A supplier of laboratory automation needs a six-axis arm with a gripper for microplates. Its customers are machine builders who set the arm among readers, washers and plate stores in their own systems. The arm stands on a bench or in a frame, in a dry, clean room at 5 to 40 °C, and works in shifts without an operator beside it. Racks and instruments stand close by, so wiring must not catch on them. One fitter installs the arm and a second helps to lift it. When the supply fails, the arm must stay where it is and keep its plate, and it must know its position afterwards.

About 300 arms are built a year. The maker is a builder of small automation machines with its own machining, assembly and test departments. It has regular suppliers for castings, forgings, plastics, sheet metal, extrusions, electronics, coatings and drive components.

| Subject | Target or limit |
|---|---|
| Load at the tool face, gripper included | 4 kg, centred up to 50 mm in front of the face or to one side |
| Reach, base axis to tool face | at least 600 mm |
| Swing about the base | at least 300° |
| Top speeds, base to tool | 420, 280, 309, 425, 327, 680 °/s |
| Repeatability | ±0.05 mm |
| Mass with gripper | at most 35 kg |
| Plates | ANSI/SLAS, 127.76 × 85.48 mm, up to 0.2 kg |
| Plate nests | up to 79 mm wide, 8 mm over the deck |
| Knock on a fingertip | 50 N without lasting bend |
| Earth path, inlet to wrist | at most 0.1 Ω |
| Tool face | ISO 9409-1-31.5-4-M5 |
| Fixing | frames: M10 on a 150 mm square; benches: M8 on 204 × 240 mm |
| Supply | existing separate 200 V servo controller; two 4 mm air lines, 0.39 MPa |

---

**What the plate and the payload ask for**

1. *Load cases.* The hardest hold is the arm stretched out level. I also take the payload at 2 g, 80 N at the tool face, and the 50 N knock on a fingertip.

2. *Lengths.* The shoulder axis (J2) stands 27 mm ahead of the base axis (J1). The upper arm is 305 mm, the forearm 300 mm, and the tool face lies 70 mm from the wrist centre. Stretched out, that is 27 + 305 + 300 + 70 = 702 mm. The last three axes meet in one point, which keeps the controller's sums simple.

**Six drives without backlash**

3. *Reducers.* One arc minute of play at J2 would move the tool face by 0.00029 × 675 = 0.2 mm, four times the allowed scatter. That rules out ordinary planetary gears. All six axes get strain wave units with their own crossed roller bearings.

4. *Torque and speed.* For J2 the payload takes 4 × 9.81 × 0.725 = 28 N m. The links, estimated at 6.5, 3.7, 2.3 and 1.0 kg, add about 42 N m.

| Axis | Motor | Ratio | Speed at 6000 rpm | Holding torque / rated |
|---|---|---|---|---|
| J1 | 400 W | 80 | 450 °/s | none / 63 N m |
| J2 | 400 W | 120 | 300 °/s | 70 / 87 N m |
| J3 | 150 W | 114 | 315 °/s | 28 / 34 N m |
| J4 | 50 W | 82 | 440 °/s | 5 / 9 N m |
| J5 | 50 W | 104 | 346 °/s | 5 / 7.8 N m |
| J6 | 50 W | 50 | 720 °/s | 2 / 3.5 N m |

The reducer sets the rating of every axis but J4. There the motor does: 0.16 × 82 = 13 N m, less 0.08 × 50 = 4 N m for the reducer's drag.

5. *Fixing the outputs.* Each output is centred by a pilot and clocked by one diamond pin, but friction carries the torque. At J2, twelve M4 screws at 4 N m pull with about 5 kN each. At a friction of 0.15 on a 57 mm circle they hold over 250 N m, against a peak of 217. Each head would press on the cast web with 5000 / 23 = 220 MPa, above the yield of A356, so washers must be added, here and under the same screws at J1 and J3.

**Forks, and a short motor in the shoulder**

6. *Fork or one-sided arm.* A one-sided arm has fewer pieces, but its reducer bearing takes all the tilting alone. I choose forks, with a ball bearing in the second cheek. J1's peak of 137 N m then loads the J2 ball bearing with about 137 / 0.115 = 1.2 kN, and it is rated at 15 kN. Its outer ring floats by 0.6 mm, since the reducer alone locates the axis lengthwise. The right cheeks at shoulder and elbow come off, so that the next link goes in from the side.

7. *J2 motor.* Behind the reducer the shoulder drum has 60.5 mm left. A cased 400 W motor with brake and encoder is 103 mm long. A frameless stator and rotor, with a thin brake and encoder behind them, ends 2 mm past the drum's face, inside the hollow ring that closes it.

**A way for the wires through turning joints**

8. *Inside or outside.* Motor leads outside would catch on instruments. They run inside, which needs open centres at J1 and J4. A motor on either axis would close the bore, so both stand beside it and drive hollow reducers by toothed belts. At J1 the distance is 55 mm. Acetal tubes on the turret and the forearm, with bores of 23 and 14 mm, keep the harness off the spinning shafts.

9. *Strain relief.* The harness is gripped on both sides of J1 to J5 and lies free between, from J2 on in slack loops. It comes as three tested parts with in-line plugs. Different keys keep 200 V off the signal lines.

10. *Gripper lead.* This one is drawn outside, as a coiled lead from the forearm's top, because the tool can then be changed without opening the wrist. Of the moving wiring, it is the one part that can still catch, and the brief rules that out. That need is missed. Before release the lead must run inside as well, through a hollow J6 drive to a plug at the tool face. The model doesn't have that drive: its bore and motor, the lead's slack over J6's two turns, and the sums for reach, speed, mass and holding torque have still to be worked out.

**Holding a plate by its rim**

11. *Fingers.* A pinion between two racks moves both jaws equally. The motor's 0.25 N m on a radius of 8.8 mm gives 28 N, or 14 N a jaw. Rubber pads grip the long sides and 2.5 mm ledges go under the skirt. Open, the ledges stand 94 mm apart. On a plate they are 80.5 mm apart and pass a 79 mm nest with 0.7 mm a side. A tension spring keeps the jaws on the plate without power.

12. *Knock.* 50 N at the end of a tip, 35 mm from the finger's 3.6 mm high section, gives 50 × 35 / 14 = 125 MPa. The fingers are 7075-T6, far stronger than that.

**Stops that also set the zero**

13. J1 ends on a bolt, J2 and J5 on pins in milled grooves, and J3 on a screw head. These four axes are mastered against their stops. J2's peak torque plus the arm's weight put (217 + 70) / 0.067 = 4.3 kN on its pin. This acts 3.5 mm outside the drum and bends the 8 mm pin with 4300 × 3.5 / 50 = 300 MPa, so the pin is hardened.

**Making 300 a year**

- *Links:* sand cast in A356 with cores, then milled. Milling from solid can't reach the closed hollows, and a die can't release them. Most walls are 4.5 to 5 mm, with 2 mm of stock on machined faces.
- *Covers:* moulded in ABS, 2 to 2.4 mm thick, with 1.5° of draft on the large ones.
- *Journals, rings, motor mount, tool flange:* turned in C45 and blackened.
- *Gripper:* milled aluminium, with body, nose and back anodised; racks milled and pinion hobbed in C45.
- *Panels and the elbow's two hatches:* laser cut.
- *Adapter plate:* 15 mm aluminium. It adds the bench holes; in a frame the pedestal is bolted down by its own 150 mm square, without the plate.
- *Bought:* motors, reducers, bearings, belts, pulleys, connectors, valves, jaw guide, sensors.

**Assembly and service**

1. Build J1 and the connector panel into the pedestal, and bolt it to the plate.
2. Fit the turret. Build J2 and J3 into the upper arm, bring it in from the right and close the shoulder.
3. Fit the elbow housing and close its fork. Add the front section with J4, then the forearm.
4. Put J5's motor in the forearm and the wrist drum between its cheeks. Fit J5's reducer and the journal from the sides and J6 from below.
5. Feed in the harness, join plugs and earth screws, and master the axes.
6. Close the covers and fit the gripper.

The panel draws out on its leads to change the back-up cell. J4's belt is tightened through a hatch under the elbow.

**Check against the brief**

| Target | Verdict |
|---|---|
| 4 kg | met for holding, on estimated link masses; acceleration to be tested |
| Reach | met, 702 mm |
| Swing | met, 340° |
| Speeds | met by ratio at the motors' top speed; J1's and J2's reducers need 5600 rpm, which their supplier must confirm; under load to be tested |
| ±0.05 mm | to be tested |
| Mass | met, 31.5 kg by estimate, or 16 kg for each of two people |
| Plates and nests | widths met; with the ledges against the plate's rim the teach probe clears the deck by only 0.5 mm, so the probe must be set higher and picking up from the lowest nests tested |
| 50 N knock | met in the fingers' sections; missed at their M3 screws, which slip: 50 × 81.5 / 13 = 310 N each, against about 275 N of friction, so dowels must be added; the other screwed joints and the jaw guide to be tested |
| Earth | met by the wire: 2.8 m of 1.5 mm² has about 0.035 Ω; the screwed contacts to be tested |
| Tool face, fixings, supply | sizes met: M5 on 31.5 mm, M10 on 150 mm, M8 on 204 × 240 mm, two 4 mm air fittings; whether the existing controller runs J2's kit motor and encoder is still to be asked of the buyer |
| Supply failure | every axis has a brake; J2's holds 1.3 × 120 = 156 N m against 70; the other brakes and the plate grip to be tested |
| Position kept | a 3.6 V cell backs the encoders; its life to be tested |
| Wiring must not catch | missed by the coiled gripper lead |
| 5 to 40 °C, shifts | not shown: J2's motor heat and the life of reducers, belts and leads have to be worked out |

Trade-offs and open points:

- The stops have no buffers. After a crash at speed they are inspected and the axis is mastered again. The crash loads at full speed must be worked out before release, and buffers added if pins or reducers can't take them.
- The gripper can reach the forearm or the plug on it once J5 is bent past about 98°, and with J4 turned J3 must stop sooner. I have the controller limit both, J5 by J6's angle and J3 by J4's. The model holds only fixed limits, so these linked ones have still to be worked out and tested.
- J5's flat reducer and the hollow units' output spigots must be confirmed with their supplier.
- The first castings are to be sectioned for voids.

design.py (build123d, millimetres) builds the pieces and their assembly, and ends with product, the parts list, where each made piece names the folder of its shop programs. Its other words: bodies: what moves as one, the first standing still; joins: how the copies of a body hold; joints: a tree, each at 0 in the pose drawn; stops: copies that meet at the end of a range; couples: gears, screws, belts and cables; springs: their two ends; cables: drawn only; order: each copy with the way it comes from, and how far; show: about six seconds of the product at work; stands: false if it is held, hung or bolted down; mounted: what a wall, door or bench holds; yearly: how many are made in a year; spec: the ratings, loads, sizes and flows of such a product; drives: what moves each axis; tools: tool points with their payload. Part 1 of 6:

FILE: design.py
import math
from collections import namedtuple
from functools import cache

from build123d import *


# ---------------------------------------------------------------- axes and pose
PLATE_T = 15
SHOULDER_H, SHOULDER_X = 345, -27  # J2 above the foot and ahead of J1
UPPER_L = 305  # J2 to J3
ELBOW_OFFSET = 10  # J3 to the J4 line
FORE_L = 300  # J3 to the wrist centre
FLANGE_L = 70  # wrist centre to the tool face
SEAM_H = 175  # J1 seam above the foot
GAP = 1  # between links that turn on each other
BASE_TURN, LEAN, RISE = 31, 35, 10  # pedestal about z, upper arm back from upright, forearm above level
J2_Z = SHOULDER_H - SEAM_H
# The controller's limits. With J2 set ahead of J1 the upper arm would come down on the turret at -102, so J2 ends at -100.
LIMITS = {"J1": (-170, 170), "J2": (-100, 120), "J3": (-125, 155), "J4": (-270, 270), "J5": (-120, 120), "J6": (-360, 360)}

BASE = Pos(0, 0, PLATE_T) * Rot(0, 0, BASE_TURN)  # connector box toward +y
TURRET = Pos(0, 0, PLATE_T + SEAM_H)
UPPER = TURRET * Pos(SHOULDER_X, 0, J2_Z) * Rot(0, LEAN, 0)  # J3 lies on +z
ELBOW = UPPER * Pos(0, 0, UPPER_L) * Rot(0, RISE - LEAN, 0) * Pos(0, 0, ELBOW_OFFSET)  # J4 is the x axis
FORE = ELBOW * Pos(-FORE_L, 0, 0)  # origin at the wrist centre
WRIST = FORE * Rot(0, -RISE, 0)  # the flange looks down
TOOL = WRIST * Pos(0, 0, -FLANGE_L)

# ---------------------------------------------------------------- outer shapes
# A row is one section through a link: x and z of its two ends, half widths to the left (-y) and right,
# fullness of the flanks (2 is an ellipse), and how far the crown of each side rises above its crease.
CREASE = 0.7  # the crown's share of a section's length
TURRET_R, SHOULDER_R, ELBOW_R, WRIST_R = 95, 76, 62, 45.5
HEAD_TILT = 14  # the turret's head leans forward
ROUND_CROWN = TURRET_R * (1 - math.sqrt(1 - CREASE**2))
HEAD_DX, HEAD_DZ = (78 * f(math.radians(HEAD_TILT)) for f in (math.cos, math.sin))
TURRET_ROWS = (
    (-TURRET_R, -14, TURRET_R, -14, TURRET_R, TURRET_R, 2, ROUND_CROWN),
    (-TURRET_R, 24, TURRET_R, 26, 95.5, 95.5, 2, ROUND_CROWN),
    (-94, 52, 93, 58, 98, 98, 2.1, 26),
    (-92, 80, 85, 92, 101, 101, 2.4, 19),
    (-93, 106, 73, 126, 103, 103, 3, 11),
    (-98, 130, 60, 158, 104.7, 104.7, 3.5, 5.6),
    (SHOULDER_X - HEAD_DX, J2_Z - HEAD_DZ, SHOULDER_X + HEAD_DX, J2_Z + HEAD_DZ, 105, 105, 3.6, 5),
)
UPPER_ROWS = (
    (-71, 8, 74.5, 8, 46, 46, 7, 1.5),
    (-71, 45, 74, 45, 47, 47, 7, 2),
    (-63, 80, 73, 80, 52, 52, 6.2, 3),
    (-57, 110, 72.5, 110, 63, 63, 5.6, 4),
    (-54.5, 140, 72, 140, 77, 77, 5.2, 5),
    (-53, 170, 72, 170, 86, 86, 4.8, 5),
    (-54, 200, 71.5, 200, 90, 90, 4.5, 5),
    (-58, 250, 69, 250, 92, 92, 4.3, 5),
    (-62.5, 285, 65, 285, 91.5, 91.5, 4.2, 5),
    (-63.5, UPPER_L, 63.5, UPPER_L, 91, 91, 4.2, 5),
)
FORE_END = 119  # J4 seam behind the wrist centre
FORE_ROWS = (
    (FORE_END + 14, -49, FORE_END + 14, 49, 50.5, 50.5, 4.4, 2),
    (85, -48.5, 85, 48.5, 51.5, 49.5, 4.4, 2),
    (40, -47, 40, 47, 52, 46, 4.6, 2),
    (0, -WRIST_R, 0, WRIST_R, 52, 43.5, 4.8, 2),
)
SECTIONS = {TURRET_ROWS: 18, UPPER_ROWS: 13, FORE_ROWS: 7}  # in each loft
DRUM_LEFT, DRUM_RIGHT = -55, 49  # faces of the shoulder drum
ELBOW_LEFT, ELBOW_RIGHT = -49, 46
WRIST_W = 25  # half width of the wrist drum
RING_T = 5  # the dark joint rings
ELBOW_SEAM, ELBOW_END = -98, FORE_END + GAP - FORE_L
# Sections of the elbow's neck: x, half width, bottom, top
NECK_ROOT, NECK_SEAM, NECK_END = (-6, 45.5, -63, 51.2), (ELBOW_SEAM, 49, -58, 52), (ELBOW_END, 49.5, -49.5, 49.5)
NECK_CHAMFER, NECK_DRAFT = 15, 1.2
# The room between two cheeks, in sections across a link: x, height of the floor, half width, radius of the floor's corners
TURRET_SLOT = ((-112, 30, 63, 26), (-70, 55, 60, 20), (SHOULDER_X, 73, 57.5, 12), (15, 78, 58, 11), (60, 73, 63, 15), (105, 56, 68, 20))
UPPER_SLOT = ((-84, 28, 58, 43), (-55, 83, 56.5, 39), (-28, 132, 55, 35), (-4, 174, 52, 33), (20, 182, 52, 30), (48, 174, 56, 22), (84, 150, 62, 18))
FOOT_W, FOOT_R, FOOT_T, FOOT_TOP = 178, 16, 13, 21
PEDESTAL_R = 84  # at the foot; it widens to the turret's radius
BOX_END, BOX_LOW, BOX_TOP = 134, 3, 163
BOX_HALF = (61, 65)  # at its bottom and top
WALL, COVER_WALL = 5, 2.4
STOCK = 2  # left on the castings where they are machined
SEAM = 0.3  # round a cover

UP, DOWN, LEFT, RIGHT, FRONT, BACK = Vector(0, 0, 1), Vector(0, 0, -1), Vector(0, -1, 0), Vector(0, 1, 0), Vector(-1, 0, 0), Vector(1, 0, 0)


def spaced(rows, count):
    """Rows at even steps, on curves that pass through the given ones and never overshoot them."""
    steps = [math.dist(a[:4], b[:4]) for a, b in zip(rows, rows[1:])]
    rates = [[(v - u) / h for u, v in zip(a, b)] for a, b, h in zip(rows, rows[1:], steps)]
    slopes = [rates[0], *([2 * p * q / (p + q) if p * q > 0 else 0 for p, q in zip(a, b)] for a, b in zip(rates, rates[1:])), rates[-1]]
    out = []
    for i in range(count):
        s, k = i * sum(steps) / (count - 1), 0
        while k < len(steps) - 1 and s > steps[k]:
            s, k = s - steps[k], k + 1
        t, h = s / steps[k], steps[k]
        out.append([(1 + 2 * t) * (1 - t) ** 2 * a + t * (1 - t) ** 2 * h * p + t * t * (3 - 2 * t) * b + t * t * (t - 1) * h * q
                    for a, b, p, q in zip(rows[k], rows[k + 1], slopes[k], slopes[k + 1])])
    return out


def section(row, wall=0, ridge=None, half=False):
    """One row as an outline: two flanks and two crowns, drawn in by the wall. The crowns peak in the middle, or at x = ridge."""
    x0, z0, x1, z1, left, right, n, crown = row
    mid, reach = Vector((x0 + x1) / 2, 0, (z0 + z1) / 2), math.hypot(x1 - x0, z1 - z0) / 2 - wall
    along = Vector(x1 - x0, 0, z1 - z0).normalized()
    y, width = (right - left) / 2, (right + left) / 2 - wall
    point = lambda s, t: mid + along * s + Vector(0, y + t, 0)
    edge = width - crown
    full = edge / (1 - CREASE**n) ** (1 / n)
    heights = [edge * math.sin(k * math.pi / 12) / math.sin(math.pi / 3) for k in range(-4, 5)]
    flank = lambda way: Edge.make_spline([point(way * reach * (1 - abs(t / full) ** n) ** (1 / n), way * t) for t in heights], parameters=list(range(9)))
    arc = lambda way: Edge.make_three_point_arc(point(way * CREASE * reach, way * edge), point(0, way * width), point(-way * CREASE * reach, way * edge))
    if ridge is not None:
        peak = ridge - mid.X
        spots = lambda way: [(peak + (way * CREASE * reach - peak) * f if f > 0 else peak + (way * CREASE * reach + peak) * f, width - crown * f * f) for f in (1, 0.5, 0, -0.5, -1)]
        arc = lambda way: Edge.make_spline([point(s, way * t) for s, t in spots(way)], parameters=list(range(5)))
    if half:
        return Wire([flank(1), arc(1).trim(0, 0.5), Edge.make_line(point(0, width), point(0, -width)), arc(-1).trim(0.5, 1)])
    return Wire([flank(1), arc(1), flank(-1), arc(-1)])


@cache
def skin(rows, wall=0):
    """A link's flowing outside: a loft through its rows, closed by a round head about the last row's middle."""
    x0, z0, x1, z1 = rows[-1][:4]
    ridge = x0 + x1 if rows is UPPER_ROWS else None  # the upper arm's mould parts on its axes
    with BuildPart() as link:
        add(Solid.make_loft([section(row, wall, ridge) for row in spaced(rows, SECTIONS[rows])]))
        revolve(Face(section(rows[-1], wall, ridge, half=True)), Axis(((x0 + x1) / 2, 0, (z0 + z1) / 2), (0, -1, 0)), 180)
    return link.part


@cache
def slot(rows, top, wall=0):
    """The room between a fork's cheeks, widened by the wall."""
    rows, faces = spaced(rows, 12), []
    for k, (x, floor, half, r) in enumerate(rows):
        before, after = rows[max(k - 1, 0)], rows[min(k + 1, len(rows) - 1)]
        floor -= wall * math.hypot(1, (after[1] - before[1]) / (after[0] - before[0]))
        with BuildSketch(Plane.YZ.offset(x)) as room:
            with Locations((0, floor)):
                Rectangle(2 * (half + wall), top - floor, align=(Align.CENTER, Align.MIN))
            fillet(room.vertices().group_by(Axis.Y)[0], r + wall)
        faces.append(room.sketch.face().outer_wire())
    return Solid.make_loft(faces)


def neck_section(x, half, bottom, top, wall=0):
    """A section of the elbow's neck. Its sides lean in from the height of J3, where the mould parts."""
    half, bottom, top, corner = half - wall, bottom + wall, top - wall, NECK_CHAMFER - 0.6 * wall
    side = lambda z: half - abs(z + ELBOW_OFFSET) * math.tan(math.radians(NECK_DRAFT))
    right = [(half - corner, bottom), (side(bottom + corner), bottom + corner), (half, -ELBOW_OFFSET), (side(top - corner), top - corner), (half - corner, top)]
    with BuildSketch(Plane.YZ.offset(x)) as outline:
        Polygon(*right, *[(-y, z) for y, z in reversed(right)], align=None)
        fillet([v for v in outline.vertices() if abs(v.Y + ELBOW_OFFSET) > 1], 12 - wall)
    return outline.sketch.face().outer_wire()


def neck(near, far, x0, x1, wall=0):
    """The neck from x0 to x1, on the straight lines through two of its sections."""
    rows = [[a + (b - a) * (x - near[0]) / (far[0] - near[0]) for a, b in zip(near, far)] for x in (x0, x1)]
    return Solid.make_loft([neck_section(*row, wall) for row in rows], ruled=True)


# ---------------------------------------------------------------- common features
def plane(point, way):
    """The plane at a point that looks along a way."""
    return Plane(Vector(point), x_dir=RIGHT if abs(way.X) == 1 else BACK - way * way.X, z_dir=way)


def across(y):
    """The sketch plane at y that is drawn in x and z."""
    return Plane.XZ.offset(-y)


def rod(point, way, d, length):
    return Solid.make_cylinder(d / 2, length, plane(point, way))


def barrel(x, z, d, y0, y1):
    return rod((x, min(y0, y1), z), RIGHT, d, abs(y1 - y0))


def block(x0, x1, y0, y1, z0, z1):
    return Solid.make_box(abs(x1 - x0), abs(y1 - y0), abs(z1 - z0), Plane((min(x0, x1), min(y0, y1), min(z0, z1))))


def at_angles(centre, way, pcd, angles):
    return [plane(centre, way).from_local_coords((pcd / 2 * math.cos(t), pcd / 2 * math.sin(t), 0)) for t in map(math.radians, angles)]


def circle_of(centre, way, pcd, count, start=0):
    """Points on a bolt circle."""
    return at_angles(centre, way, pcd, [start + 360 * k / count for k in range(count)])


def aim(angle):
    """A direction across the arm's axes, from +x toward +z."""
    return Vector(math.cos(math.radians(angle)), 0, math.sin(math.radians(angle)))


def lifted(points, way, height):
    return [p + way * height for p in points]


def at_y(y, spots):
    return [Vector(x, y, z) for x, z in spots]


def at_x(x, spots):
    return [Vector(x, y, z) for y, z in spots]


def at_z(z, spots):
    return [Vector(x, y, z) for x, y in spots]


def corners(a, b, centre=(0, 0)):
    return [(centre[0] + i * a, centre[1] + j * b) for i, j in ((1, 1), (-1, 1), (-1, -1), (1, -1))]


def panel(on, a0, a1, b0, b1, r=0):
    """A rectangle on a plane, with round corners."""
    with BuildSketch(on) as outline:
        with Locations(((a0 + a1) / 2, (b0 + b1) / 2)):
            RectangleRounded(a1 - a0, b1 - b0, r) if r else Rectangle(a1 - a0, b1 - b0)
    return outline.sketch.face()


def oval(on, centre, length, width, turn=0):
    with BuildSketch(on) as outline:
        with Locations(centre):
            SlotOverall(length, width, rotation=turn)
    return outline.sketch.face()


def shape(on, points, r=0):
    """A polygon on a plane, with round corners."""
    with BuildSketch(on) as outline:
        Polygon(*points, align=None)
        if r:
            fillet(outline.vertices(), r)
    return outline.sketch.face()


def prism(outline, way, length):
    return Solid.extrude(outline, way * length)


def tapered(first, second):
    return Solid.make_loft([first.outer_wire(), second.outer_wire()], ruled=True)


def blended(body, boss, r):
    """A boss on a body, with a fillet where they meet."""
    with BuildPart() as both:
        add(body)
        add(boss)
        fillet(new_edges(body, boss, combined=both.part), r)
    return both.part.solid()


def turned(profile, on=Plane.XY, sweep=360):
    """A solid of revolution about a plane's normal, from (diameter, height) corners."""
    points = [on.from_local_coords((d / 2, 0, h)) for d, h in profile]
    return Solid.revolve(Face(Wire.make_polygon(points)), sweep, Axis(on.origin, on.z_dir))


def screw_head(point, way, d):
    """The slotted pan head of a screw that is part of a bought unit."""
    seat, high = plane(point, way), 0.45 * d
    head = turned([(0, -0.5), (d, -0.5), (d, 0.6 * high), (0.7 * d, high), (0, high)], seat)
    return head.cut(seat.location * block(-d, d, -0.08 * d, 0.08 * d, 0.55 * high, d))


# Machined features. "way" is the side that the tool comes from.
PITCH = {2: 0.4, 2.5: 0.45, 3: 0.5, 4: 0.7, 5: 0.8, 6: 1, 8: 1.25, 10: 1.5}
CLEAR = {2: 2.4, 2.5: 2.9, 3: 3.4, 4: 4.5, 5: 5.5, 6: 6.6, 8: 9, 10: 11}
LEAD_IN, REAMED = 0.5, 0.2
Cut = namedtuple("Cut", "kind name way where d depth extra pitch", defaults=[None])


def faced(name, way, outline, height):
    """All that stands on an outline, up to a height, is taken off."""
    return Cut("face", name, way, outline, 0, height, None)


def bored(name, way, mouth, d, depth, fit=False, over=STOCK + 1):
    """A round pocket below its mouth; a fit gets a lead-in. A plain one clears what stands over the mouth too."""
    return Cut("seat" if fit else "bore", name, way, [Vector(mouth)], d, depth, over)


def drilled(name, way, points, d, depth, ream=False):
    return Cut("ream" if ream else "drill", name, way, points, d, depth, None)


def sunk(name, way, floors, d, height):
    """Counterbores, given by their floors."""
    return Cut("sink", name, way, [p + way * height for p in floors], d, height, None)


def countersunk(name, way, points, m, depth):
    return Cut("cone", name, way, points, CLEAR[m], depth, 2.24 * m)


def tapped(name, way, points, m, depth, through=False, pitch=None):
    """Threads, coarse unless a pitch is given; a blind one is drilled three pitches deeper."""
    pitch = pitch or PITCH[m]
    return Cut("tap", name, way, points, m, depth, 0 if through else 3 * pitch, pitch)


def rim_chamfer(name, way, centre, d, size, sweep):
    """The outer edge of a round face, over an arc whose middle lies below the centre."""
    return Cut("edge", name, way, [Plane(Vector(centre), x_dir=DOWN.rotate(Axis((0, 0, 0), way), -sweep / 2), z_dir=way)], d, size, sweep)


def tap_drill(m, pitch):
    return round(m - pitch + 0.001, 2 if m < 3 else 1)


def cutters(cuts):
    """The solids that a list of machined features takes away."""
    out = []
    for kind, _, way, where, d, depth, extra, pitch in cuts:
        if kind == "face":
            out.append(prism(where, way, depth))
            continue
        if kind == "edge":
            out.append(turned([(d - 2 * depth - 2, 1), (d + 2, -depth - 1), (d + 2, 1)], where[0], extra))
            continue
        if kind == "seat":
            profile = [(d + 2 * LEAD_IN, 0), (d, -LEAD_IN), (d, -depth)]
        elif kind == "cone":
            profile = [(extra, 0), (d, (d - extra) / 2), (d, -depth)]
        elif kind == "ream":
            profile = [(d, 0), (d, -depth), (d - REAMED, -depth), (d - REAMED, -depth - 1)]
        elif kind == "tap" and extra:
            profile = [(d, 0), (d, -depth), (tap_drill(d, pitch), -depth), (tap_drill(d, pitch), -depth - extra)]
        else:
            profile = [(d, extra if kind == "bore" else 0), (d, -depth)]
        out += [turned([(0, profile[0][1]), *profile, (0, profile[-1][1])], plane(p, way)) for p in where]
    return out


def machine(cuts):
    """Takes the features off the part that is being built: faces and pockets first, then the holes."""
    for kinds in (("face",), ("bore",), ("seat", "edge"), ("sink",), ("drill", "ream", "cone", "tap")):
        if solids := cutters([cut for cut in cuts if cut.kind in kinds]):
            add(solids, mode=Mode.SUBTRACT)


# J2, J3 and J5 end on a steel pin in a milled groove, as J1 does on its bolt, and are mastered against it.
# J4 and J6 turn on past a whole turn: they are mastered with a level, on the forearm's top face and on a pin in the flange's dowel hole.
Stop = namedtuple("Stop", "r d width depth overrun", defaults=[1])  # the pin's circle and diameter; its groove
# J3 stops sooner than the others, while the forearm is still clear of the upper arm's cast skin
J2_STOP, J3_STOP, J5_STOP = Stop(67, 8, 9, 5.5), Stop(41, 8.5, 9.5, 4.5, overrun=0.5), Stop(35, 5, 6.4, 2.6)


def stop_groove(way, mouth, stop, limits):
    """The pin meets its ends past the limits by the overrun, in degrees. The limits count from +z toward -x."""
    x, y, z = mouth
    beyond = stop.overrun - math.degrees((stop.width - stop.d) / 2 / stop.r)
    with BuildSketch(across(y - way.Y * stop.depth)) as groove:
        SlotArc(Edge.make_circle(stop.r, Plane((x, z, 0)), 90 + limits[0] - beyond, 90 + limits[1] + beyond), stop.width)
    return faced("stop groove", way, groove.sketch.face(), stop.depth)


# ---------------------------------------------------------------- standard parts
CAP = {2: (3.8, 1.5), 2.5: (4.5, 2), 3: (5.5, 2.5), 4: (7, 3), 5: (8.5, 4), 8: (13, 6), 10: (16, 8)}  # head, key
BUTTON = {2.5: (4.7, 1.4, 1.5), 3: (5.7, 1.65, 2), 4: (7.6, 2.2, 2.5)}  # head, height, key
FLAT_KEY = {3: 2, 4: 2.5, 5: 3}
SET_KEY = {2: 0.9, 3: 1.5, 4: 2}
WASHER = {4: (9, 4.3, 0.8), 5: (10, 5.3, 1), 10: (20, 10.5, 2)}  # outside, bore, thickness


def hexagon(on, flats):
    with BuildSketch(on) as outline:
        RegularPolygon(flats / 2, 6, major_radius=False)
    return outline.sketch


@cache
def make_screw(standard, m, length):
    tip = [(m, 0.12 * m - length), (0.76 * m, -length), (0, -length)]
    if standard == "ISO4762":
        (head, key), top = CAP[m], m
        profile = [(0, top), (head - 0.2 * m, top), (head, 0.9 * top), (head, 0), (m, 0)]
    elif standard == "ISO7380":
        head, top, key = BUTTON[m]
        profile = [(0, top), (0.55 * head, top), (0.9 * head, 0.42 * top), (head, 0.15 * top), (head, 0), (m, 0)]
    elif standard == "ISO10642":
        top, key = 0, FLAT_KEY[m]
        profile = [(0, 0), (2.24 * m, 0), (m, -0.62 * m)]
    else:
        top, key, profile = 0, SET_KEY[m], [(0, 0), (m, 0)]
    with BuildPart() as screw:
        add(turned(profile + tip))
        extrude(hexagon(Plane.XY.offset(top), key), amount=-0.45 * m, mode=Mode.SUBTRACT)
    return screw.part


@cache
def make_sleeve(outside, bore, length):
    """Washers, spacers and the rings of terminals."""
    with BuildPart() as sleeve:
        add(turned([(bore, 0), (outside, 0), (outside, length), (bore, length)]))
    return sleeve.part


@cache
def make_dowel(d, length):
    with BuildPart() as pin:
        Cylinder(d / 2, length, align=(Align.CENTER, Align.CENTER, Align.MIN))
        chamfer(pin.edges().filter_by(GeomType.CIRCLE), min(0.4, 0.15 * d))
    return pin.part


# A diamond pin's head touches on two lands only, so it clocks a piece that a pilot or a round dowel centres, and gives along the line to that.
DIAMOND_PLAY, DIAMOND_LAND, DIAMOND_WIDE = 0.03, 1 / 6, 0.7  # its head is so much under size; the lands and the width as shares of the diameter
DIAMOND_TIGHT = 0.02  # its shank is ground to s6, so much over the reamed hole


@cache
def make_diamond_pin(d, length):
    """The lower half is the round shank; the head's lands look along y."""
    land, wide, lead = DIAMOND_LAND * d / 2, DIAMOND_WIDE * d / 2, min(0.4, 0.15 * d)
    shank, head, middle = d + DIAMOND_TIGHT, d - DIAMOND_PLAY, length / 2
    with BuildPart() as pin:
        add(turned([(0, 0), (shank - 2 * lead, 0), (shank, lead), (shank, middle), (head, middle), (head, length - lead), (head - 2 * lead, length), (0, length)]))
        with BuildSketch(Plane.XY.offset(middle)):
            Circle(d)
            Polygon((wide, 0), (land, d / 2), (-land, d / 2), (-wide, 0), (-land, -d / 2), (land, -d / 2), align=None, mode=Mode.SUBTRACT)
        extrude(amount=middle, mode=Mode.SUBTRACT)
    return pin.part


def make_thin_nut():
    with BuildPart() as nut:  # ISO 4035 M10
        extrude(hexagon(Plane.XY, 16), amount=5)
        Hole(5)
    return nut.part


Clip = namedtuple("Clip", "d m reach wider", defaults=[0])  # the loop's bore, the screw, from one to the other, and how much wider than high the loop is
LEAD_D, CLIP_LIFT = 4, 1
LEAD_CLIP, TWIN_CLIP, HARNESS_CLIP, ARM_CLIP = Clip(LEAD_D, 3, 8), Clip(LEAD_D, 3, 10.5, 5.5), Clip(16, 4, 15), Clip(14, 4, 13)


def make_clip(clip):
    """A P-clip whose loop lies along y, on the +x side of its screw."""
    width, centre = 2 * clip.m + 2, (clip.reach, clip.d / 2 + CLIP_LIFT)
    loop = lambda d, mode: SlotOverall(d + clip.wider, d, mode=mode) if clip.wider else Circle(d / 2, mode=mode)
    with BuildPart() as band:
        with BuildSketch(across(width / 2)):
            with Locations(centre):
                loop(clip.d + 2 * CLIP_LIFT, Mode.ADD)
            with Locations((-width / 2, 0)):
                Rectangle(clip.reach + width / 2, CLIP_LIFT - 0.1, align=Align.MIN)
                Rectangle(width, CLIP_LIFT, align=Align.MIN)
            with Locations(centre):
                loop(clip.d, Mode.SUBTRACT)
        extrude(amount=width)
        Hole(CLEAR[clip.m] / 2)
    return band.part


def make_flat_clamp():
    """A self-adhesive cable clamp: a foot with two raised sides, and between them a sprung tongue whose mouth looks along +y."""
    tongue = [(-8, 0), (-6.4, 0), (-6.4, 3.8), (1, 3.8), (5.5, 2.4), (8, 3.7), (7.6, 4.6), (5.5, 3.6), (1.3, 4.8), (-7.2, 4.8), (-8, 4)]
    side = [(-10, 0), (10, 0), (10, 1.4), (6.5, 5.5), (2.5, 4), (-2.5, 4), (-6.5, 5.5), (-10, 1.4)]
    with BuildPart() as clamp:
        extrude(panel(Plane.XY, -10, 10, -11.5, 11.5), amount=1.4)
        extrude(shape(Plane.YZ, tongue), amount=5, both=True)
        for y in (-10.5, 10.5):
            extrude(shape(across(y), side), amount=1, both=True)
    return clamp.part


# Angled plugs: each stands on its socket at z = 0, and its lead leaves toward +x. One corner of the nose is cut off as a key,
# and its -x end is a latch arm whose barb catches in the socket.
Plug = namedtuple("Plug", "long wide high")
POWER_PLUG, ENCODER_PLUG, PLUG_NOSE = Plug(14, 11, 8), Plug(11, 9, 7), 4
LATCH_T, LATCH_BARB, LATCH_SLIT = 0.7, 0.4, 0.6


def plug_nose(plug, depth=PLUG_NOSE + 0.3):
    a, b = plug.long / 2 - 2, plug.wide / 2 - 1.5
    barb = shape(across(-b / 2), [(-a, -PLUG_NOSE), (-a, 1.5 - PLUG_NOSE), (-a - LATCH_BARB, 1.5 - PLUG_NOSE), (-a - LATCH_BARB, 1.2 - PLUG_NOSE)])
    return prism(shape(Plane.XY, [(-a, -b), (a, -b), (a, b - 2), (a - 2, b), (-a, b)]), DOWN, depth).fuse(prism(barb, RIGHT, b))


@cache
def make_plug(plug):
    arm = 2 - plug.long / 2
    with BuildPart() as body:
        extrude(panel(Plane.XY, -plug.long / 2, plug.long / 2, -plug.wide / 2, plug.wide / 2, 1.5), amount=plug.high)
        chamfer(body.faces().sort_by(Axis.Z)[-1].edges(), 0.8)
        add(plug_nose(plug, PLUG_NOSE))
        add([block(arm + LATCH_T, arm + LATCH_T + LATCH_SLIT, -plug.wide, plug.wide, -PLUG_NOSE, plug.high - 2), block(-plug.long, arm, -plug.wide, plug.wide, 0, plug.high - 2)], mode=Mode.SUBTRACT)
    return body.part


# In-line connectors part the harness. The receptacle lies behind z = 0 and the plug before it, its nose in the receptacle.
Inline = namedtuple("Inline", "wide high corner receptacle plug nose")
BASE_INLINE, SLIM_INLINE = Inline(11, 33, 1.5, 16, 14, 8), Inline(8, 8, 4, 15, 11, 6)
# Each nose has two keyways. The angle between them is the pair's coding, so that a motor's plug fits no encoder's or tool's receptacle.
CODINGS, CODING_KEY = {"power": 120, "encoder": 150, "user": 90}, (1, 0.6)  # degrees; a key's width and height


def inline_outline(pair, inset=0):
    with BuildSketch() as outline:
        Circle(pair.wide / 2 - inset) if pair.wide == pair.high else RectangleRounded(pair.wide - 2 * inset, pair.high - 2 * inset, pair.corner)
    return outline.sketch


def inline_nose(pair, coding):
    with BuildSketch() as nose:
        add(inline_outline(pair, 1))
        for angle in (0, CODINGS[coding]):
            Rectangle(pair.high, CODING_KEY[0], rotation=angle, align=(Align.MIN, Align.CENTER), mode=Mode.SUBTRACT)
        add(inline_outline(pair, 1 + CODING_KEY[1]))
    return nose.sketch


@cache
def make_inline_receptacle(pair, coding):
    with BuildPart() as body:
        extrude(inline_outline(pair), amount=-pair.receptacle)
        chamfer(body.faces().sort_by(Axis.Z)[0].edges(), 1)
        extrude(inline_nose(pair, coding), amount=-pair.nose, mode=Mode.SUBTRACT)
    return body.part


@cache
def make_inline_plug(pair, coding):
    with BuildPart() as body:
        extrude(inline_outline(pair), amount=pair.plug)
        chamfer(body.faces().sort_by(Axis.Z)[-1].edges(), 1)
        extrude(inline_nose(pair, coding), amount=-pair.nose)
    return body.part


POST_L, POST_STUD = 60, 6


def make_harness_post():
    with BuildPart() as post:
        extrude(hexagon(Plane.XY, 7), amount=POST_L)
        add(rod((0, 0, 0), DOWN, 4, POST_STUD))
        with Locations((0, 0, POST_L)):
            Hole(2, 8)
    return post.part


Tag = namedtuple("Tag", "m ring thick barrel long")  # a ring terminal; long: from the screw to the barrel's mouth
EARTH_TAG, WRIST_TAG = Tag(4, 8, 1, 3.6, 13), Tag(3, 5.4, 0.8, 3.2, 11)


@cache
def make_ring_terminal(tag):
    """Its barrel points along +y."""
    with BuildPart() as terminal:
        add(make_sleeve(tag.ring, tag.m + 0.3, tag.thick))
        add([block(-tag.m / 2, tag.m / 2, tag.m / 2 + 0.4, tag.long - 5, 0, tag.thick), rod((0, tag.long, tag.barrel / 2 + 0.2), LEFT, tag.barrel, 6)])
    return terminal.part


Bearing = namedtuple("Bearing", "bore outside width")
J2_BEARING, J3_BEARING, J5_BEARING, ROTOR_BEARING = Bearing(80, 100, 10), Bearing(50, 65, 7), Bearing(45, 55, 6), Bearing(12, 24, 6)

BOND = 0.03  # play of a pilot or a bearing ring: the inner ring is bonded, the outer one slides
FLOAT = 0.6  # room behind an outer ring, since the reducers alone locate the axes lengthwise


def race(b, play=0):
    """The inner ring's outside, with the groove that the balls run in."""
    d, middle, half = round(b.bore + 0.32 * (b.outside - b.bore), 1) + play, b.width / 2, b.width / 5
    return [(d, middle - half), (d - 1.6 * half, middle - half / 3), (d - 1.6 * half, middle + half / 3), (d, middle + half)]


def make_inner_ring(b):
    groove = race(b)
    with BuildPart() as inner:
        add(turned([(b.bore, b.width), (b.bore, 0), (groove[0][0], 0), *groove, (groove[0][0], b.width)]))
    return inner.part


def make_outer_ring(b):
    """With the balls and their shields."""
    balls, ring = race(b, 0.1), b.outside - 0.32 * (b.outside - b.bore)
    with BuildPart() as outer:
        add(turned([(balls[0][0], 0.4), (ring, 0.4), (ring, 0), (b.outside, 0), (b.outside, b.width), (ring, b.width), (ring, b.width - 0.4), (balls[0][0], b.width - 0.4), *balls[::-1]]))
    return outer.part


# Strain wave units with crossed roller output bearings. The flange seats on z = 0 and the output looks up.
Reducer = namedtuple("Reducer", "flange thick pcd screws m body depth top bore shaft out out_pcd out_screws out_m hub hub_pcd low ratio")
PILOT = 3  # each output stands so deep in its link, and one diamond pin clocks it
J1_UNIT = Reducer(115, 9, 102, 12, 4, 90, 27.5, 21, 29, 35, 76, 57, 12, 4, 42, 35.5, 33.5, 80)
J2_UNIT = J1_UNIT._replace(ratio=120)
J3_UNIT = Reducer(95, 8, 84, 12, 3, 74, 25.5, 19, 21, 26, 62, 46, 8, 4, 34, 27.5, 31.5, 80)
J4_UNIT = Reducer(84, 7, 74, 12, 3, 64, 28.5, 20, 19, 24, 54, 40, 12, 3, 32, 25.5, 35.5, 50)
HUB_SCREWS, HUB_M = 6, 3


def output_dowels(u, centre, way):
    """The pin is as thick as the output's screws, stands between two of them, and reaches as far into the link as into the output."""
    return at_angles(centre, way, u.out_pcd, (180 / u.out_screws,))


def dowel_length(d):
    return {1.5: 8, 2.5: 8, 3: 8, 4: 12, 5: 12, 6: 16, 8: 20}[d]


def dowel_holes(name, way, mouths, d):
    return drilled(name, way, mouths, d, dowel_length(d) / 2 + 0.5, ream=True)


def dowel_seats(mouths, into, d):
    """The holes of a bought part that dowels are pressed into."""
    return [rod(p, into, d, dowel_length(d) / 2) for p in mouths]


def output_seat(name, u, face, way):
    """A link's pilot for a reducer's output, which comes from a way."""
    return bored(name + " output pilot", way, Vector(face) + way * PILOT, u.out, PILOT, fit=True)


def make_reducer_housing(u):
    top = u.top - PILOT - GAP
    with BuildPart() as housing:
        add(turned([(u.shaft + 0.9, -u.depth), (u.body - 1.6, -u.depth), (u.body, 0.8 - u.depth), (u.body, 0), (u.flange, 0), (u.flange, u.thick), (u.body, u.thick),
                    (u.body, top - 0.8), (u.body - 1.6, top), (u.out + 0.9, top), (u.out + 0.9, 2), (u.shaft + 0.9, 2)]))
        with PolarLocations(u.pcd / 2, u.screws):
            Hole((u.m + 0.5) / 2)
    return housing.part


def make_reducer_output(u):
    with BuildPart() as output:
        add(turned([(u.shaft + 0.9, 2.3), (u.out - BOND, 2.3), (u.out - BOND, u.top - 0.5), (u.out - 1, u.top), (u.shaft + 5, u.top), (u.shaft + 5, u.top - 1), (u.shaft + 0.9, u.top - 1)]))
        with Locations((0, 0, u.top)):
            with PolarLocations(u.out_pcd / 2, u.out_screws):
                Hole(u.out_m / 2, 1.5 * u.out_m)
        add(dowel_seats(output_dowels(u, (0, 0, u.top), UP), DOWN, u.out_m), mode=Mode.SUBTRACT)
    return output.part


def make_reducer_input(u):
    with BuildPart() as shaft:
        add(turned([(u.bore, -u.low), (u.hub, -u.low), (u.hub, -u.depth - 0.4), (u.shaft, -u.depth - 0.4), (u.shaft, u.top + 0.5), (u.shaft - 1, u.top + 1), (u.bore, u.top + 1)]))
        with Locations((0, 0, -u.low)):
            with PolarLocations(u.hub_pcd / 2, HUB_SCREWS):
                Cylinder(HUB_M / 2, 3 * HUB_M, mode=Mode.SUBTRACT)
    return shaft.part


# The flat unit of J5: its flange seats on z = 0, the output looks up and the input down.
J5_FLANGE, J5_FLANGE_T, J5_PCD, J5_BODY, J5_TOP = 64, 6, 57, 50, 7
J5_OUT, J5_OUT_PCD, J5_HUB, J5_HUB_PCD, J5_LOW, J5_RATIO = 44, 23, 19, 12, 7.5, 80
J5_OUT_SCREWS = 8  # M3, as in the outputs of size 14 units
J5_SPIGOT, J5_DOWELS = 12, (36, (180 / J5_OUT_SCREWS,))  # the dowel's circle and angle
J5_PILOT, J5_PILOT_L = 6, 2.5  # a g6 spigot on the input centres the pulley by its H7 bore


def make_j5_reducer_housing():
    with BuildPart() as housing:
        add(turned([(J5_HUB + 0.6, -J5_FLANGE_T), (J5_FLANGE, -J5_FLANGE_T), (J5_FLANGE, 0), (J5_BODY, 0), (J5_BODY, J5_TOP - 1.3), (J5_OUT + 0.6, J5_TOP - 1.3), (J5_OUT + 0.6, -1), (J5_HUB + 0.6, -1)]))
        with PolarLocations(J5_PCD / 2, 8):
            Hole(CLEAR[3] / 2)
    return housing.part


def make_j5_reducer_output():
    with BuildPart() as output:
        add(turned([(0, -0.7), (J5_OUT, -0.7), (J5_OUT, J5_TOP), (J5_SPIGOT - BOND, J5_TOP), (J5_SPIGOT - BOND, J5_TOP + PILOT - 0.5), (J5_SPIGOT - 1, J5_TOP + PILOT), (0, J5_TOP + PILOT)]))
        with Locations((0, 0, J5_TOP)):
            with PolarLocations(J5_OUT_PCD / 2, J5_OUT_SCREWS):
                Hole(1.5, 6.5)
        add(dowel_seats(at_angles((0, 0, J5_TOP), UP, *J5_DOWELS), DOWN, 3), mode=Mode.SUBTRACT)
    return output.part


def make_j5_reducer_input():
    spigot, tip = J5_PILOT - 0.01, -J5_LOW - J5_PILOT_L
    with BuildPart() as hub:
        add(turned([(0, tip), (spigot - 0.8, tip), (spigot, tip + 0.4), (spigot, -J5_LOW), (J5_HUB, -J5_LOW), (J5_HUB, -1), (0, -1)]))
        with Locations((0, 0, -J5_LOW)):
            with PolarLocations(J5_HUB_PCD / 2, 3):
                Cylinder(1.25, 8, mode=Mode.SUBTRACT)
    return hub.part


# The unit of J6: its ring seats on z = 0 and shows under the drum; the output looks up.
J6_RING, J6_RING_T, J6_PCD, J6_SCREWS, J6_BODY, J6_DEPTH = 59, 4.5, 52, 8, 36, 20.5
J6_OUT, J6_TOP, J6_OUT_PCD, J6_HUB, J6_SHAFT, J6_RATIO = 28, 1.5, 14, 14, 6, 50
J6_RECESS, J6_DOWEL = 9, (22, (90,))


def make_j6_reducer_housing():
    with BuildPart() as housing:
        add(turned([(J6_HUB + 1, -J6_DEPTH), (J6_BODY - 1, -J6_DEPTH), (J6_BODY, 0.5 - J6_DEPTH), (J6_BODY, 0), (J6_RING, 0), (J6_RING, J6_RING_T - 0.5), (J6_RING - 1, J6_RING_T), (41, J6_RING_T),
                    (41, J6_TOP - 0.5), (J6_OUT + 0.6, J6_TOP - 0.5), (J6_OUT + 0.6, -6), (J6_HUB + 1, -6)]))
        with PolarLocations(J6_PCD / 2, J6_SCREWS, start_angle=22.5):
            Hole(CLEAR[3] / 2)
        add([screw_head(p, UP, 4.5) for p in circle_of((0, 0, J6_RING_T), UP, J6_PCD, J6_SCREWS)])  # the unit's own screws
    return housing.part


def make_j6_reducer_output():
    with BuildPart() as output:
        add(turned([(0, -5.7), (J6_OUT, -5.7), (J6_OUT, J6_TOP), (J6_RECESS + 0.6, J6_TOP), (J6_RECESS, J6_TOP - 0.3), (J6_RECESS, J6_TOP - PILOT - 0.3), (0, J6_TOP - PILOT - 0.3)]))
        with Locations((0, 0, J6_TOP)):
            with PolarLocations(J6_OUT_PCD / 2, 6):
                Hole(1.25, 5)
        add(dowel_seats(at_angles((0, 0, J6_TOP), UP, *J6_DOWEL), DOWN, 3), mode=Mode.SUBTRACT)
    return output.part


def make_j6_wave_generator():
    with BuildPart() as hub:
        add(turned([(0, -6.2), (J6_HUB, -6.2), (J6_HUB, -22), (J6_SHAFT + 0.03, -22), (J6_SHAFT + 0.03, -11), (0, -11)]))
        add(block(J6_SHAFT / 2 - 0.45, 4, -2, 2, -22, -11))  # the flat that carries the torque
    return hub.part


# AC servomotors: the flange's face lies on z = 0 and the shaft looks up.
Motor = namedtuple("Motor", "square flange pcd m spigot shaft reach stator brake encoder")
MOTOR_400 = Motor(60, 7, 70, 5, 50, 14, 26, 58, 26, 19)
MOTOR_150 = Motor(40, 5, 46, 4, 30, 8, 21, 66, 23, 16)
MOTOR_50 = Motor(40, 5, 46, 4, 30, 8, 21, 37, 19, 14)
MOTOR_J6 = Motor(38, 0, 24, 2.5, 16, 6, 15, 32, 16, 12)  # round, screwed by its face
SHAFT_FLAT, SHAFT_SHOULDER = 0.5, 5  # J6's shaft has a flat; the others have a key, and a shoulder at this height
Key = namedtuple("Key", "wide long sunk hub m")  # DIN 6885 A; the pulley's hub and its set screw
KEYS = {8: Key(2, 12, 1.2, 19, 3), 14: Key(5, 16, 3, 28, 4)}


def key_outline(motor):
    key = KEYS[motor.shaft]
    return oval(Plane.YZ.offset(motor.shaft / 2 - key.sunk), (0, SHAFT_SHOULDER + 1.5 + key.long / 2), key.long, key.wide, 90)


@cache
def make_motor_key(motor):
    with BuildPart() as key:
        extrude(key_outline(motor), amount=KEYS[motor.shaft].wide, dir=BACK)
    return key.part


def socket_of(motor, plug):
    """The sockets lie on the +x side of brake and encoder; those of the round motor on its end."""
    if not motor.flange:
        return plane((2, 5.5 if plug is POWER_PLUG else -5.5, -motor.stator - motor.brake - motor.encoder), DOWN).location * Rot(0, 0, 180)
    return plane((motor.square / 2, 0, -motor.stator - (motor.brake / 2 if plug is POWER_PLUG else motor.brake + 6)), BACK).location


def motor_outline(motor, z):
    """Square with hollow corners for the screws, or round."""
    with BuildSketch(Plane.XY.offset(z)) as outline:
        if motor.flange:
            Rectangle(motor.square, motor.square)
            with PolarLocations(motor.pcd / 2 + 2, 4, start_angle=45):
                Circle(CAP[motor.m][0] / 2 + 2.6, mode=Mode.SUBTRACT)
        else:
            Circle(motor.square / 2)
    return outline.sketch


@cache
def make_motor_stator(motor):
    with BuildPart() as case:
        extrude(motor_outline(motor, 0), amount=-motor.stator)
        if motor.flange:
            with BuildSketch():
                RectangleRounded(motor.square, motor.square, motor.m)
            extrude(amount=-motor.flange)
        Cylinder(motor.spigot / 2, 4)
        with PolarLocations(motor.pcd / 2, 4, start_angle=45):
            Hole((motor.m + 0.5) / 2, motor.flange) if motor.flange else Hole(motor.m / 2, 5)
        add(rod((0, 0, -8), DOWN, motor.square / 2 + 1, motor.stator), mode=Mode.SUBTRACT)
        Hole(motor.shaft / 2 + 0.05)
    return case.part


@cache
def make_motor_rotor(motor):
    core, tail = motor.square / 2, -motor.stator - motor.brake - 3
    with BuildPart() as rotor:
        add(turned([(0, motor.reach), (motor.shaft - 1, motor.reach), (motor.shaft, motor.reach - 0.5), (motor.shaft, -8.2), (core, -8.2), (core, 0.2 - motor.stator),
                    (motor.shaft, 0.2 - motor.stator), (motor.shaft, tail), (0, tail)]))
        if motor.flange:
            add(rod((0, 0, SHAFT_SHOULDER), DOWN, motor.shaft + 3, 2.7))
            extrude(key_outline(motor), amount=motor.shaft / 2, dir=BACK, mode=Mode.SUBTRACT)
        else:
            add(block(motor.shaft / 2 - SHAFT_FLAT, motor.shaft, -motor.shaft, motor.shaft, 4, motor.reach), mode=Mode.SUBTRACT)
    return rotor.part


@cache
def make_motor_brake(motor):
    with BuildPart() as brake:
        extrude(motor_outline(motor, -motor.stator), amount=-motor.brake)
        Hole(motor.shaft / 2 + 0.05, motor.stator + motor.brake)
        if motor.flange:
            add(socket_of(motor, POWER_PLUG) * plug_nose(POWER_PLUG), mode=Mode.SUBTRACT)
    return brake.part

@cache
def make_motor_encoder(motor):
    front, d = -motor.stator - motor.brake, motor.square - 4
    with BuildPart() as cap:
        add(turned([(motor.shaft + 1, front), (d, front), (d, front - motor.encoder + 2), (d - 4, front - motor.encoder), (0, front - motor.encoder), (0, front - 4), (motor.shaft + 1, front - 4)]))
        if motor.flange:
            add(socket_of(motor, ENCODER_PLUG) * block(-6, 6, -5, 5, -5, 0))
        add([socket_of(motor, plug) * plug_nose(plug) for plug in ((ENCODER_PLUG,) if motor.flange else (ENCODER_PLUG, POWER_PLUG))], mode=Mode.SUBTRACT)
    return cap.part


# Toothed belts and their pulleys
# One pulley of each drive has flanges and guides the belt; the other is plain, and slides into the belt from the side
Drive = namedtuple("Drive", "pitch width wheel pinion teeth plain")  # teeth of the reducer's pulley, the motor's and the belt
J1_BELT, J3_BELT = Drive(5, 9, 30, 30, 52, "wheel"), Drive(3, 6, 40, 28, 141, "pinion")
J4_BELT, J5_BELT = Drive(3, 6, 36, 22, 52, "wheel"), Drive(3, 6, 26, 20, 75, "wheel")
TOOTH = {3: (0.38, 0.8, 1.15), 5: (0.57, 1.17, 2.06)}  # land inside the pitch line, back outside it, tooth height


def pitch_r(belt, teeth):
    return teeth * belt.pitch / (2 * math.pi)


def centres(belt):
    """The distance between the pulleys' axes, and the slant of the runs."""
    r1, r2, c = pitch_r(belt, belt.wheel), pitch_r(belt, belt.pinion), belt.teeth * belt.pitch / 3
    for _ in range(20):
        slant = math.asin((r1 - r2) / c)
        c = (belt.teeth * belt.pitch - r1 * (math.pi + 2 * slant) - r2 * (math.pi - 2 * slant)) / (2 * math.cos(slant))
    return c, slant


def pulley_t(belt):
    return belt.width + (3 if belt.pitch == 5 else 2)


def make_belt(belt):
    """Round the reducer's pulley at the origin and the motor's on +x."""
    (c, a), r1, r2 = centres(belt), pitch_r(belt, belt.wheel), pitch_r(belt, belt.pinion)
    (land, back, high), run = TOOTH[belt.pitch], c * math.cos(a)

    def point(s, h):
        if s < run:
            return (r1 + h) * math.sin(a) + s * math.cos(a), (r1 + h) * math.cos(a) - s * math.sin(a)
        if (s := s - run) < r2 * (math.pi - 2 * a):
            return c + (r2 + h) * math.sin(a + s / r2), (r2 + h) * math.cos(a + s / r2)
        if (s := s - r2 * (math.pi - 2 * a)) < run:
            return c + (r2 + h) * math.sin(a) - s * math.cos(a), -(r2 + h) * math.cos(a) - s * math.sin(a)
        return (r1 + h) * math.sin(a - (s - run) / r1), -(r1 + h) * math.cos(a - (s - run) / r1)

    tooth = ((-0.31, 0), (-0.16, high), (0.16, high), (0.31, 0))
    top1, top2 = point(0, back), point(run, back)
    with BuildPart() as loop:
        with BuildSketch():
            with BuildLine():
                Line(top1, top2)
                ThreePointArc(top2, (c + r2 + back, 0), (top2[0], -top2[1]))
                Line((top2[0], -top2[1]), (top1[0], -top1[1]))
                ThreePointArc((top1[0], -top1[1]), (-r1 - back, 0), top1)
            make_face()
            Polygon(*[point((k + 0.5 + u) * belt.pitch, -land - h) for k in range(belt.teeth) for u, h in tooth][::-1], align=None, mode=Mode.SUBTRACT)
        extrude(amount=belt.width / 2, both=True)
    return loop.part


def belt_turns(belt):
    """How far each pulley is turned from the line of centres, so that a groove takes a tooth."""
    c, a = centres(belt)
    first = math.pi / 2 - a - 0.5 * belt.pitch / pitch_r(belt, belt.wheel)
    second = math.pi / 2 - a - (0.5 * belt.pitch - c * math.cos(a)) / pitch_r(belt, belt.pinion)
    return math.degrees(first) % (360 / belt.wheel), math.degrees(second) % (360 / belt.pinion)


def toothed_ring(belt, which, turn):
    """The wheel or the pinion about the belt's middle plane, without its bore."""
    teeth = getattr(belt, which)
    (land, _, high), r, t = TOOTH[belt.pitch], pitch_r(belt, teeth), pulley_t(belt)
    groove = ((-0.35, 0), (-0.2, high + 0.12), (0.2, high + 0.12), (0.35, 0))
    spots = [(r - land - h, math.radians(turn) + 2 * math.pi * (k + u) / teeth) for k in range(teeth) for u, h in groove]
    with BuildPart() as ring:
        if which != belt.plain:
            Cylinder(round(r + 2), t)
            Cylinder(r + 3, belt.width + 0.6, mode=Mode.SUBTRACT)
        with BuildSketch():
            Polygon(*[(s * math.cos(w), s * math.sin(w)) for s, w in spots], align=None)
        extrude(amount=t / 2, both=True)
    return ring.part


def make_wheel_pulley(belt, unit, towards):
    """Screwed to a reducer's hollow input, which lies on its +z side; the motor lies at the angle towards."""
    t = pulley_t(belt)
    with BuildPart() as pulley:
        add(toothed_ring(belt, "wheel", towards + belt_turns(belt)[0]))
        add(turned([(unit.hub + 0.04, t / 2), (unit.hub + 3, t / 2), (unit.hub + 3, t / 2 + 2), (unit.hub + 0.04, t / 2 + 2)]))
        Hole(unit.bore / 2)
        with PolarLocations(unit.hub_pcd / 2, HUB_SCREWS):
            Hole(1.6)
    return pulley.part


J5_PULLEY_WEB = 3


def make_j5_pulley():
    t = pulley_t(J5_BELT)
    with BuildPart() as pulley:
        add(toothed_ring(J5_BELT, "wheel", belt_turns(J5_BELT)[0]))
        add(rod((0, 0, t / 2 - J5_PULLEY_WEB), DOWN, 18, t), mode=Mode.SUBTRACT)
        Hole(J5_PILOT / 2)
        with PolarLocations(J5_HUB_PCD / 2, 3):
            Hole(CLEAR[2.5] / 2)
    return pulley.part


def set_screw_seat(belt, motor):
    """Where a pulley's set screw bears on the key."""
    key = KEYS[motor.shaft]
    return Vector(motor.shaft / 2 - key.sunk + key.wide, 0, -pulley_t(belt) / 2 - 3)


def make_motor_pulley(belt, motor, turn, height):
    """Its hub, on the -z side, stands on the shaft's shoulder and sets the belt at its height over the motor's face."""
    key, seat = KEYS[motor.shaft], set_screw_seat(belt, motor)
    with BuildPart() as pulley:
        add(toothed_ring(belt, "pinion", turn))
        add(rod((0, 0, SHAFT_SHOULDER - height), UP, key.hub, height - SHAFT_SHOULDER - pulley_t(belt) / 2))
        Hole(motor.shaft / 2)
        add([block(0, seat.X + 0.2, -key.wide / 2, key.wide / 2, -height, height), rod(seat, BACK, key.m, key.hub / 2)], mode=Mode.SUBTRACT)
    return pulley.part


# The plate of the J5 motor. Its slots run along y, to tighten the belt.
MOTOR_PLATE_T, EAR_PITCH, SLOT_PLAY = 6, 50, 2.5


def motor_plate_cuts(motor, at=(0, 0)):
    centre = (*at, MOTOR_PLATE_T)
    return [bored("motor pilot", UP, centre, motor.spigot, MOTOR_PLATE_T, fit=True),
            tapped("motor screws", UP, circle_of(centre, UP, motor.pcd, 4, 45), motor.m, MOTOR_PLATE_T, through=True)]


def slot_cuts(spots, m, turn):
    return [faced("slot", UP, oval(Plane.XY, spot, CLEAR[m] + SLOT_PLAY, CLEAR[m], turn), MOTOR_PLATE_T) for spot in spots]


MOTOR_PLATE_CUTS = motor_plate_cuts(MOTOR_50) + slot_cuts([(-EAR_PITCH / 2, 0), (EAR_PITCH / 2, 0)], 4, 90)


def motor_plate_outline():
    with BuildSketch() as outline:
        side, ear = MOTOR_50.square / 2, EAR_PITCH / 2 + 5.5
        Polygon((ear, -2.5), (ear, 2.5), (side, side), (-side, side), (-ear, 2.5), (-ear, -2.5), (-side, -side), (side, -side), align=None)
        fillet(outline.vertices(), 4)
    return outline.sketch.face()


def make_motor_plate():
    with BuildPart() as plate:
        extrude(motor_plate_outline(), amount=MOTOR_PLATE_T)
        machine(MOTOR_PLATE_CUTS)
    return plate.part


# ---------------------------------------------------------------- moulded covers
Cover = namedtuple("Cover", "rows way rim outline screws m seat land", defaults=[0])  # rim: |y| of its edge; seat: screw heads above that; land: a square edge, where the skin runs out flat
COVER_DRAFT, COVER_HIGH, COVER_FILLET = 1.5, 30, COVER_WALL / 2


def cover_zone(cover, inset, lift=0):
    """The drafted prism that bounds a cover."""
    y, lean = cover.way.Y * (cover.rim + lift), math.tan(math.radians(COVER_DRAFT))
    return tapered(cover.outline(across(y), inset + lift * lean), cover.outline(across(y + cover.way.Y * COVER_HIGH), inset + (lift + COVER_HIGH) * lean))


def cover_screws(cover, lift=0):
    return at_y(cover.way.Y * (cover.rim + lift), cover.screws)


def screw_wells(points, way, m, seat, high=COVER_HIGH):
    """The recesses and holes of a moulding's screws."""
    well = BUTTON[m][0] + 0.8
    return [turned([(0, -1), (CLEAR[m], -1), (CLEAR[m], seat), (well, seat), (well + 0.04 * high, seat + high), (0, seat + high)], plane(p, way)) for p in points]


def well_walls(points, way, m, high=COVER_HIGH):
    boss = BUTTON[m][0] + 3.6
    return [turned([(0, -2), (boss, -2), (boss + 0.04 * high, high), (0, high)], plane(p, way)) for p in points]


@cache
def cover_outside(cover):
    with BuildPart() as shell:
        add(skin(cover.rows) & cover_zone(cover, 0))
        if cover.land:
            edge = skin(cover.rows) & panel(across(cover.way.Y * (cover.rim + cover.land)), -400, 400, -400, 400)
            extrude(edge.face(), amount=COVER_HIGH, both=True, mode=Mode.INTERSECT)
        add(screw_wells(cover_screws(cover), cover.way, cover.m, cover.seat), mode=Mode.SUBTRACT)
    return shell.part.solid()


def hollow(roof, walls, way):
    """The room under a cover that looks along a way, rounded where its roof meets its walls."""
    with BuildPart() as room:
        add(roof & walls)
        mouth = min(v.center().dot(way) for v in room.vertices())
        fillet([edge for edge in new_edges(roof, walls, combined=room.part) if (edge @ 0.5).dot(way) > mouth + 0.01], COVER_FILLET)
    return room.part.solid()


@cache
def cover_inside(cover):
    return hollow(skin(cover.rows, COVER_WALL), cover_zone(cover, COVER_WALL, -1), cover.way).cut(*well_walls(cover_screws(cover), cover.way, cover.m))


def make_cover(cover):
    with BuildPart() as shell:
        add(cover_outside(cover))
        add(cover_inside(cover), mode=Mode.SUBTRACT)
    return shell.part


def cover_seat(cover, name):
    """The face that a cover lies on, and its threads."""
    return [faced(name + " seat", cover.way, cover.outline(across(cover.way.Y * cover.rim), -SEAM), COVER_HIGH),
            tapped(name + " screws", cover.way, cover_screws(cover), cover.m, 2 * cover.m)]


GATE_W, GATE_POCKET, GATE_SUNK, GATE_IN = 1.8, 5, 0.8, 2.3  # a gate's width; the pocket for its stub, whose middle lies so far inside the cover's edge


def gate_pocket(way, edge, inward):
    """Where a cover's gate lies over its seat, the seat is sunk for the stub."""
    return sunk("room for the cover's gate", way, [edge + inward * GATE_IN - way * GATE_SUNK], GATE_POCKET, GATE_SUNK)


def cover_print(cover):
    """What a casting leaves free for a cover, less the stock."""
    return prism(cover.outline(across(cover.way.Y * (cover.rim + STOCK)), STOCK), cover.way, COVER_HIGH)


def cover_bosses(cover, length):
    return [rod(p + cover.way * (STOCK + 3), -cover.way, 2.5 * cover.m + 1, length + STOCK + 3) for p in cover_screws(cover)]


# ---------------------------------------------------------------- adapter plate, pedestal and J1
PLATE_W, PLATE_L, PLATE_CORNER = 232, 266, 10
BOLT_SQUARE = 150
FOOT_BOLTS = corners(BOLT_SQUARE / 2, BOLT_SQUARE / 2)
FOOT_DOWELS = [(-81, -58), (81, -58)]
BENCH_HOLES = corners(102, 120) + corners(89, 120) + [(41, -120)]
PLATE_CUTS = [
    drilled("bench holes", UP, at_z(0, BENCH_HOLES), 9, PLATE_T),
    drilled("locating holes", UP, at_z(0, [(-16, -101), (101, 16)]), 4, PLATE_T, ream=True),
    drilled("foot dowels", UP, at_z(0, FOOT_DOWELS), 6, PLATE_T, ream=True),
    tapped("foot bolts and jack screws", UP, at_z(0, FOOT_BOLTS + [(-101, 0), (101, 0), (0, -101)]), 10, PLATE_T, through=True),
]


def plate_outline():
    with BuildSketch(Plane.XY.offset(-PLATE_T)) as outline:
        Rectangle(PLATE_W, PLATE_L)
        chamfer(outline.vertices(), PLATE_CORNER)
    return outline.sketch.face()


def make_adapter_plate():
    with BuildPart() as plate:
        extrude(plate_outline(), amount=PLATE_T)
        machine(PLATE_CUTS)
    return plate.part


DECK_Z, DECK_T = SEAM_H - GAP, 9  # the pedestal's top carries the J1 reducer
BOLT_SEAT = 12
STOP_Y, STOP_PAD_R, STOP_BOSS, STOP_SPACER = 106, 10, 18, 8
J1_PULLEY_Z = DECK_Z - J1_UNIT.low - pulley_t(J1_BELT) / 2
J1_MOTOR_Y, J1_MOTOR_Z = centres(J1_BELT)[0], 115
J1_POSTS = corners(40, 16, (0, J1_MOTOR_Y))
PANEL_T, PANEL_HALF, PANEL_LOW, PANEL_TOP = 4, 59.5, 6, 157
PANEL_SCREWS = [(x, z) for x in (-54, 54) for z in (13, 81, 149)]
PANEL_WINDOW = (-48, 48, 13, 151)


def pedestal_d(z):
    return 2 * (PEDESTAL_R + (TURRET_R - 0.4 - PEDESTAL_R) * (z - FOOT_T) / (DECK_Z - FOOT_T))


def foot_outline(z, half, bulge, r):
    """Front and back bulge a little, for draft."""
    with BuildSketch(Plane.XY.offset(z)) as outline:
        Polygon((half, bulge - half), (half, half - bulge), (0, half), (-half, half - bulge), (-half, bulge - half), (0, -half), align=None)
        fillet([v for v in outline.vertices() if abs(v.X) > 1], r)
    return outline.sketch.face()


def box_section(y, top, wall=0):
    low, high = (half - wall for half in BOX_HALF)
    with BuildSketch(across(y)) as outline:
        Polygon((0, BOX_LOW + wall - 1.3), (low, BOX_LOW + wall), (high, top - wall - 1.4), (0, top - wall), (-high, top - wall - 1.4), (-low, BOX_LOW + wall), align=None)
        fillet([v for v in outline.vertices() if abs(v.X) > 1 and v.Y > 100], 11 - wall)
    return outline.sketch.face().outer_wire()


def connector_box(end, wall=0):
    return Solid.make_loft([box_section(30, DECK_Z - 3, wall), box_section(TURRET_R + 1, DECK_Z - 3, wall), box_section(end, BOX_TOP - (end - BOX_END) * 0.21, wall)], ruled=True)


def box_blend(side, z, reach, sunk):
    """A section of the blend between the box's side and the column; its ends lie a little inside both."""
    x, r = BOX_HALF[0] + (BOX_HALF[1] - BOX_HALF[0]) * z / DECK_Z - sunk, pedestal_d(z) / 2 - sunk
    turn = math.acos(x / r)
    spot = lambda radius, angle: Vector(side * radius * math.cos(angle), radius * math.sin(angle), z)
    on_box, on_column, inside = spot(r, turn) + RIGHT * reach, spot(r, turn - reach / r), spot(r - 8, turn + 0.05)
    return Wire([Edge.make_tangent_arc(on_box, Vector(side * 0.04, -1, 0), on_column), Edge.make_line(on_column, inside), Edge.make_line(inside, on_box)])


def stop_pad():
    """It carries the stop bolt, and flares into the box's roof."""
    top, r = DECK_Z + STOCK, STOP_PAD_R
    with BuildPart() as pad:
        with BuildSketch(across(STOP_Y)):
            with BuildLine():
                Polyline((r + 9, top - 12.5), (r + 9, top - 13.5), (0, top - 13.5), (0, top), (r, top))
                RadiusArc((r, top), (r + 9, top - 12.5), -14)
            make_face()
        revolve(axis=Axis((0, STOP_Y, 0), UP))
    return pad.part


@cache
def pedestal_form():
    rim = foot_outline(FOOT_T, FOOT_W / 2 + 1, 2, FOOT_R)
    column = turned([(0, -STOCK), (pedestal_d(-STOCK), -STOCK), (pedestal_d(DECK_Z + STOCK), DECK_Z + STOCK), (0, DECK_Z + STOCK)])
    with BuildPart() as form:
        add(blended(column, prism(rim, DOWN, FOOT_T + STOCK).fuse(tapered(rim, foot_outline(FOOT_TOP + 5, 63, 7, FOOT_R))), 4))
        add([connector_box(BOX_END + STOCK), stop_pad()])
        add([Solid.make_loft([box_blend(side, *row) for row in ((8, 16, 0.15), (DECK_Z - 15, 16, 0.15), (DECK_Z - 7, 12, 3.5))], ruled=True) for side in (-1, 1)])
    return form.part


@cache
def pedestal_cores():
    under = DECK_Z - DECK_T
    with BuildPart() as room:
        add(turned([(0, -8), (pedestal_d(-8) - 2 * WALL, -8), (pedestal_d(under) - 2 * WALL, under), (0, under)]))
        add(connector_box(BOX_END - 10, WALL) & block(-70, 70, 0, BOX_END, 0, under))
        add(prism(panel(across(BOX_END - 12), *PANEL_WINDOW, 10), RIGHT, 20))
        add([rod((0, 0, DECK_Z - 16), UP, J1_UNIT.body + 8, 20), rod((0, STOP_Y, DECK_Z), DOWN, 17, STOP_BOSS)], mode=Mode.SUBTRACT)
        add([rod((x, y, J1_MOTOR_Z + MOTOR_PLATE_T - STOCK), UP, 13, 60) for x, y in J1_POSTS], mode=Mode.SUBTRACT)
        add(rod((0, 0, 140), UP, J1_UNIT.body - 2 * STOCK, 42))
    return [room.part]


def bolt_seats(way):
    """The four seats on the foot are milled from its sides."""
    side = lambda x: Plane.YZ.offset(x * way.X)
    return [faced("front bolt seat", way, panel(side(63), -100, -63, BOLT_SEAT, 36, 3.5), 32), faced("locating hole's seat", way, panel(side(73), -100, -50, BOLT_SEAT, 36, 3.5), 22),
            faced("rear bolt seat", way, panel(side(63), 63, 100, BOLT_SEAT, 36, 3.5), 32)]


J1_FLANGE_SCREWS = circle_of((0, 0, DECK_Z), UP, J1_UNIT.pcd, J1_UNIT.screws)
